To: fittings design
Subject: kick-off, weld-on gland for 1/4 in metal gasket face seals

Builders of chip-making tools need a gland that joins 1/4 in process gas lines in crowded gas panels. It is welded to the tube at one end. At the other, a nut pulls it against a flat metal gasket facing a second gland. Nuts, gaskets and retainers are bought separately. We expect to sell about 50,000 a year.

What it must fit:
- Tube: 6.35 mm outside, 0.89 mm wall, stainless steel to ASTM A269. Orbital butt weld without filler, end square within 0.5 degrees. The weld head needs 5 mm of plain tube diameter.
- Nuts: 9/16-18 UNF, 9.1 mm bore, up to 18 mm long. The female nut's thread core is 12.75 mm. The nut bears 4.8 mm behind the sealing line.
- Gasket: 11.9 mm outside, 5.6 mm hole, 0.7 mm thick, in annealed 316L, nickel or copper. It is sealed on a 7.85 mm circle. Its retainer clips over an 11.4 mm diameter.
- Tightening: 1/8 turn past finger-tight for steel and nickel, 1/4 turn for copper. Allow for about 11 kN of clamping.

Targets:
- 351 bar at room temperature, with hoop stress within ASME B31.3 after welding; vacuum to 1e-9 mbar.
- Helium leak no more than 5e-9 standard cm³/s.
- Baking at 200 °C.
- Nitrogen, argon, helium and hydrogen, all dry. Wetted surfaces Ra 0.4 micrometre or finer, with no blind pockets.
- No more than 35 mm from weld end to sealing line.
- A component must lift out sideways with the lines spread by 1 mm at most.

This is a mid-priced product. Customers compare prices, but a leaking joint stops a tool, so don't save money on the seal.

**Design reasoning**

Three loads matter. Gas at 351 bar tries to burst the thinnest wall, which will be where the gland meets the tube. The same gas pushes the joint apart over the sealing circle: 35.1 MPa × π/4 × 7.85² = 1.70 kN. The nut clamps with about 11 kN, over six times that, so clamping governs the head. If I add the two, the head must carry at most 12.7 kN.

**Where the length goes**

The shortest layout is a head with a tube stub straight behind it, about 11 mm long. An 18 mm nut pushed home would then reach some 12 mm past the weld. It would have to be parked along the tube during welding, and its 9.1 bore would have 1.4 mm of slack each side around a 6.35 tube. The weld would also sit about 6 mm from a head that I expect to need hardened metal.

So I put a shank between head and stub. At 8.9 diameter it guides the nut with 0.1 mm each side. Carrying 8.9 right to the weld would be simpler to turn, but it would set a 2.15 wall against the tube's 0.89, and the two edges wouldn't melt alike. The shank therefore steps down to a stub of 6.35 outside and 4.6 inside, a wall of 0.875.

The stub is 6.4 long. The step is a steep cone, 30 degrees off the square, which takes only 0.74 mm of length; 45 degrees would take 1.28. It has a 0.4 radius at its foot and 0.3 at its rim. With an overall length of 30.5, a nut seated on the collar ends 7.7 mm from the weld face, and full shank diameter begins at 7.3. The longest nut is guided right to its far end and leaves the stub free for the weld head.

The weld face is flat, with 0.1 edges inside and out for deburring. A bevel would take away metal that a weld without filler needs. The bore runs straight through at 4.6, within 0.02 mm a side of the tube's own bore, so gas meets no real ledge.

**A head that outlasts its gasket**

The sealing edge has to dent the gasket and stay undamaged for the next one. A sharp knife edge would seal at low force, but it nicks easily and concentrates the load on its tip. I choose a round bead of 0.8 radius with its crest on the 7.85 circle.

A quarter turn at 18 threads an inch is 0.35 mm, or 0.18 mm into each face of a copper gasket if nothing stretches. The gasket then wraps the bead to arccos(1 − 0.18/0.8), about 39 degrees each side of the crest. The true arc must extend further than that.

I make the bead 0.7 high. Its arc runs about 70 degrees down the outside before the root radius begins, and 60 degrees down the inside to the mouth cone. A 0.4 bead would leave about 52 degrees outside. That would still seal, but with less room for a finishing stone. The price is that the nose ends 0.3 mm further back from the gasket, which the retainer has to tolerate. Inside, a cone 30 degrees off the square leads from the bead to the bore, so the shallow groove left under the gasket's inner edge stays open to the flow.

Behind the bead is the 11.4 nose for the retainer, then a collar of 12.65. The collar passes the 12.75 thread core with 0.05 mm each side. With the collar 1.5 thick, 2.6 mm of the 4.8 head length remains for the nose.

The collar's rear corner needs a radius, and I give it 0.25. On an 8.9 shank that radius would spread to 9.4, and a 9.1 nut would ride on it. I undercut the shank to 8.6 over a 1 mm length, ramp included, and the radius then ends at 9.1. A nut pushed fully to one side still needs about 0.1 broken off its bore edge to sit flat.

With that edge broken, the bearing ring runs from 9.3 to 12.35, or 52 mm². Then 12.7 kN gives about 245 MPa. Annealed 316L, at 172 MPa, would yield there, and an annealed bead would dent along with an annealed steel gasket. I specify strain-hardened 316L bar with at least 450 MPa yield, and nothing may anneal it afterwards except the installer's weld. A free-machining stainless would turn faster, but its sulphides spoil both the weld and the polish.

The nut pushes about 1.5 mm outside the bead circle, so it also tries to roll the head: 12.7 kN × 1.5 mm / 2π = 3.0 N·m around the ring. Taken as a free ring 4.1 high and 3.4 wide, the head resists 450 × 3.4 × 4.1²/4 = 6.4 N·m before it yields right through. The shank adds to that.

**One bar, two holdings**

At 50,000 a year I turn the gland in one piece. Casting or sintering can leave pores in a wall that must hold helium. Cold heading would save metal, but it can fold laps into the very place where the bead is cut. Welding a head onto tube adds a wetted seam and softens the head. Turning from 13 mm bar wastes about two thirds of the metal: 32 g of bar becomes an 11 g part. I accept that.

The first holding turns the weld end, shank and undercut, then drills and reams the bore. At 6.4 diameters deep and open at both ends, the bore is easy to drill and hone. The undercut's ramp is 20 degrees, which an ordinary insert can follow. After parting off, a collet grips the plain shank while nose, bead and mouth are turned.

Two tools cut the bead's flanks and meet in 0.05 mm of stock left on the crest. One grooved ring stone then hones the crest and both flanks together and removes the seam. The aim is an arc true within 0.005 mm, polished to Ra 0.1 micrometre. Electropolishing and passivating finish the part, and it drains freely through both ends.

No bought parts go into the gland. A polyethylene cap ships on it, gripping the nose and seating on the collar. The crest stands 3.3 mm ahead of that seat, so the cap must be deeper inside.

The installer slides the nut over the stub, thread toward the head, because it can't pass the collar later. Then come the weld, the uncapping, a new gasket, and tightening by the prescribed turn. Purge gas must flow through the bore during the weld, so the cap needs a vent, which is still to be designed.

**Against the brief**

- 351 bar: met at nominal size, not yet shown with tolerances. Hoop stress at the stub's bore is 35.1 × (6.35² + 4.6²)/(6.35² − 4.6²) = 113 MPa. The limit is two thirds of 172, or 115 MPa, for metal annealed by the weld. A 4.65 bore would already give 116, so before release the bore and stub need tolerances that keep within the limit after polishing.
- Vacuum and helium leak: to be tested, with each gasket metal.
- 200 °C bake: bare steel throughout, with no elastomer to soften or outgas. Whether the clamping load survives repeated bakes is to be tested.
- Gases and pockets: met. Dry gases suit 316L, and the mouth opens into the bore.
- Wetted finish: to be measured. I aim for Ra 0.25 micrometre in the bore.
- Length: met, 30.5 mm.
- Tube and weld head: met on size, with about 6 mm of plain stub. Squareness within 0.5 degrees is to be measured.
- Gasket circle: met, with the crest on 7.85.
- Nuts: clearances met, as above. A flat seat depends on the broken bore edge, which is to be checked on bought nuts.
- Clamping: met at the collar, about 245 MPa against 450. Whether the bead keeps its shape on steel gaskets is to be tested.
- Retainer: the 11.4 diameter is met; its grip on the set-back nose is to be tested.
- Sideways removal: met for bare gaskets, once the nuts are slid back. The bead is the foremost feature, and two copper dents at each end of the component need at most 0.7 mm of spread in all. With a retainer fitted, to be tested.
- Price: not costed against a target. I estimate that honing the bead and deburring add about a fifth to the cost of a piece, and I keep them for the seal's sake.

The weak spot is the exposed bead. One knock can ruin it, and then the gland must be cut off the line. The cap has to stay on until the gasket goes in.

design.py (build123d, millimetres) builds the pieces and their assembly, and ends with product, the parts list, where each made piece names the folder of its shop programs. Its other words: order: each copy with the way it comes from, and how far; part_of: the larger machine; yearly: how many are made in a year; spec: the ratings, loads, sizes and flows of such a product.

FILE: design.py
"""Long gland for a 1/4 in metal gasket face seal, with a tube butt weld stub."""
from math import atan, cos, degrees, radians, sin, sqrt, tan

from build123d import *

LENGTH = 30.5  # weld face to bead crest
BORE_D = 4.6
BAR_YIELD = 450  # MPa at least: strain-hardened, so that the collar bears the nut and the bead dents the gasket
ROOT_R = 0.25  # inside corners of the head

# Butt weld end for 1/4 x 0.035 in tube, ASTM A269
STUB_D = 6.35
STUB_L = 6.4
WELD_EDGE = 0.1  # deburred only, inside and out: the orbital weld takes no filler
STEP_ANGLE = 30  # off the square
STEP_FOOT_R = 0.4
STEP_RIM_R = 0.3

# Shank, in the 9.1 bore of a 1/4 in face seal nut
SHANK_D = 8.9
RELIEF_D = 8.6  # undercut, so that the nut bears flat on the collar
RELIEF_W = 1.0
RELIEF_ANGLE = 20

# Head of a 1/4 in face seal: the collar passes the nut's 9/16-18 UNF thread, the nose takes a gasket retainer
HEAD_L = 4.8  # bead crest to the collar's rear face
COLLAR_D = 12.65
COLLAR_T = 1.5
COLLAR_EDGE = 0.15
NOSE_D = 11.4
NOSE_EDGE = 0.25

# Sealing bead, for a gasket of 11.9 x 5.6 x 0.7
# Packaging: a polyethylene cap grips the nose, seats on the collar and clears the bead until installation
BEAD_D = 7.85  # crest circle
BEAD_R = 0.8  # one arc over the crest, true within 0.005 and polished to Ra 0.1 micrometre
BEAD_H = 0.7
MOUTH_ANGLE = 30  # cone from bead to bore, off the square
MOUTH_DROP = 0.4  # crest to the cone's rim

# Places along the axis, from the weld face
SHANK_Z = STUB_L + (SHANK_D - STUB_D) / 2 * tan(radians(STEP_ANGLE))
COLLAR_Z = LENGTH - HEAD_L
RAMP_Z = COLLAR_Z - RELIEF_W
RELIEF_Z = RAMP_Z + (SHANK_D - RELIEF_D) / 2 / tan(radians(RELIEF_ANGLE))
NOSE_Z = COLLAR_Z + COLLAR_T
FACE_Z = LENGTH - BEAD_H
BEAD_FOOT_D = BEAD_D + 2 * sqrt(BEAD_H * (2 * BEAD_R - BEAD_H))
MOUTH_D = BEAD_D - 2 * sqrt(MOUTH_DROP * (2 * BEAD_R - MOUTH_DROP))
MOUTH_Z = LENGTH - MOUTH_DROP
THROAT_Z = MOUTH_Z - (MOUTH_D - BORE_D) / 2 * tan(radians(MOUTH_ANGLE))


def corners(sketch, *places):
    """The sketch's corners at the given (diameter, z)."""
    return [sketch.vertices().sort_by_distance((d / 2, z))[0] for d, z in places]


def make_gland():
    """Axis along z, weld face at z = 0."""
    with BuildPart() as gland:
        with BuildSketch(Plane.XZ) as wall:
            with BuildLine():
                outline = Polyline(
                    (MOUTH_D / 2, MOUTH_Z), (BORE_D / 2, THROAT_Z), (BORE_D / 2, 0),  # mouth and bore
                    (STUB_D / 2, 0), (STUB_D / 2, STUB_L),  # stub
                    (SHANK_D / 2, SHANK_Z), (SHANK_D / 2, RAMP_Z),  # shank
                    (RELIEF_D / 2, RELIEF_Z), (RELIEF_D / 2, COLLAR_Z),  # relief
                    (COLLAR_D / 2, COLLAR_Z), (COLLAR_D / 2, NOSE_Z),  # collar
                    (NOSE_D / 2, NOSE_Z), (NOSE_D / 2, FACE_Z), (BEAD_FOOT_D / 2, FACE_Z),  # nose
                )
                ThreePointArc(outline @ 1, (BEAD_D / 2, LENGTH), outline @ 0)  # bead
            make_face()
            chamfer(corners(wall, (BORE_D, 0), (STUB_D, 0)), WELD_EDGE)
            chamfer(corners(wall, (COLLAR_D, COLLAR_Z), (COLLAR_D, NOSE_Z)), COLLAR_EDGE)
            chamfer(corners(wall, (NOSE_D, FACE_Z)), NOSE_EDGE)
            fillet(corners(wall, (STUB_D, STUB_L)), STEP_FOOT_R)
            fillet(corners(wall, (SHANK_D, SHANK_Z)), STEP_RIM_R)
            fillet(corners(wall, (RELIEF_D, COLLAR_Z), (NOSE_D, NOSE_Z), (BEAD_FOOT_D, FACE_Z)), ROOT_R)
        revolve(axis=Axis.Z)
    return gland.part


LEAN = atan((COLLAR_D - SHANK_D) / 2 / (COLLAR_Z + COLLAR_EDGE - SHANK_Z))
AXIS = Vector(cos(LEAN), 0, sin(LEAN))
WELD_END = Vector(0, 0, COLLAR_D / 2 * cos(LEAN) - (COLLAR_Z + COLLAR_EDGE) * sin(LEAN))
SEAL_END = WELD_END + AXIS * LENGTH

if __name__ == "__main__":
    assembly = Compound(children=[
        Location(WELD_END, (0, 90 - degrees(LEAN), 0)) * make_gland(),  # Gland-1
    ])

RATED_BAR = 351  # at room temperature
product = {
    "name": "Face seal gland, 1/4 in, tube butt weld",
    "yearly": 50000,
    "part_of": "process gas line",
    "pieces": {"Gland": {"folder": "gland", "material": "stainless steel 316L", "finish": "polished stainless steel"}},
    "order": [{"put": ["Gland-1"]}],
    "spec": {
        "mates": [
            ["Gland-1", "face seal 1/4 male", SEAL_END, AXIS],  # the thread is on a male or female nut that is sold apart
            ["Gland-1", "tube 6.35", WELD_END, -AXIS],  # a short stub, butt welded to such a tube
        ],
        "vacuum": ["Gland-1"], "wetted": ["Gland-1"], "meets": ["N2", "Ar", "He", "H2"],
        "mbar": 1e-9, "bar": RATED_BAR, "bake_c": 200, "range_c": [20, 538], "grams": 11,  # 538 C with a steel gasket, at less pressure
        "flows": [{"of": "nitrogen", "bar": RATED_BAR, "in": WELD_END + AXIS, "out": SEAL_END - AXIS, "bore": BORE_D}],
        "loads": [{"in": "Gland-1", "bar": RATED_BAR}],  # nut and gasket also squeeze the head with about 11 kN
    },
}
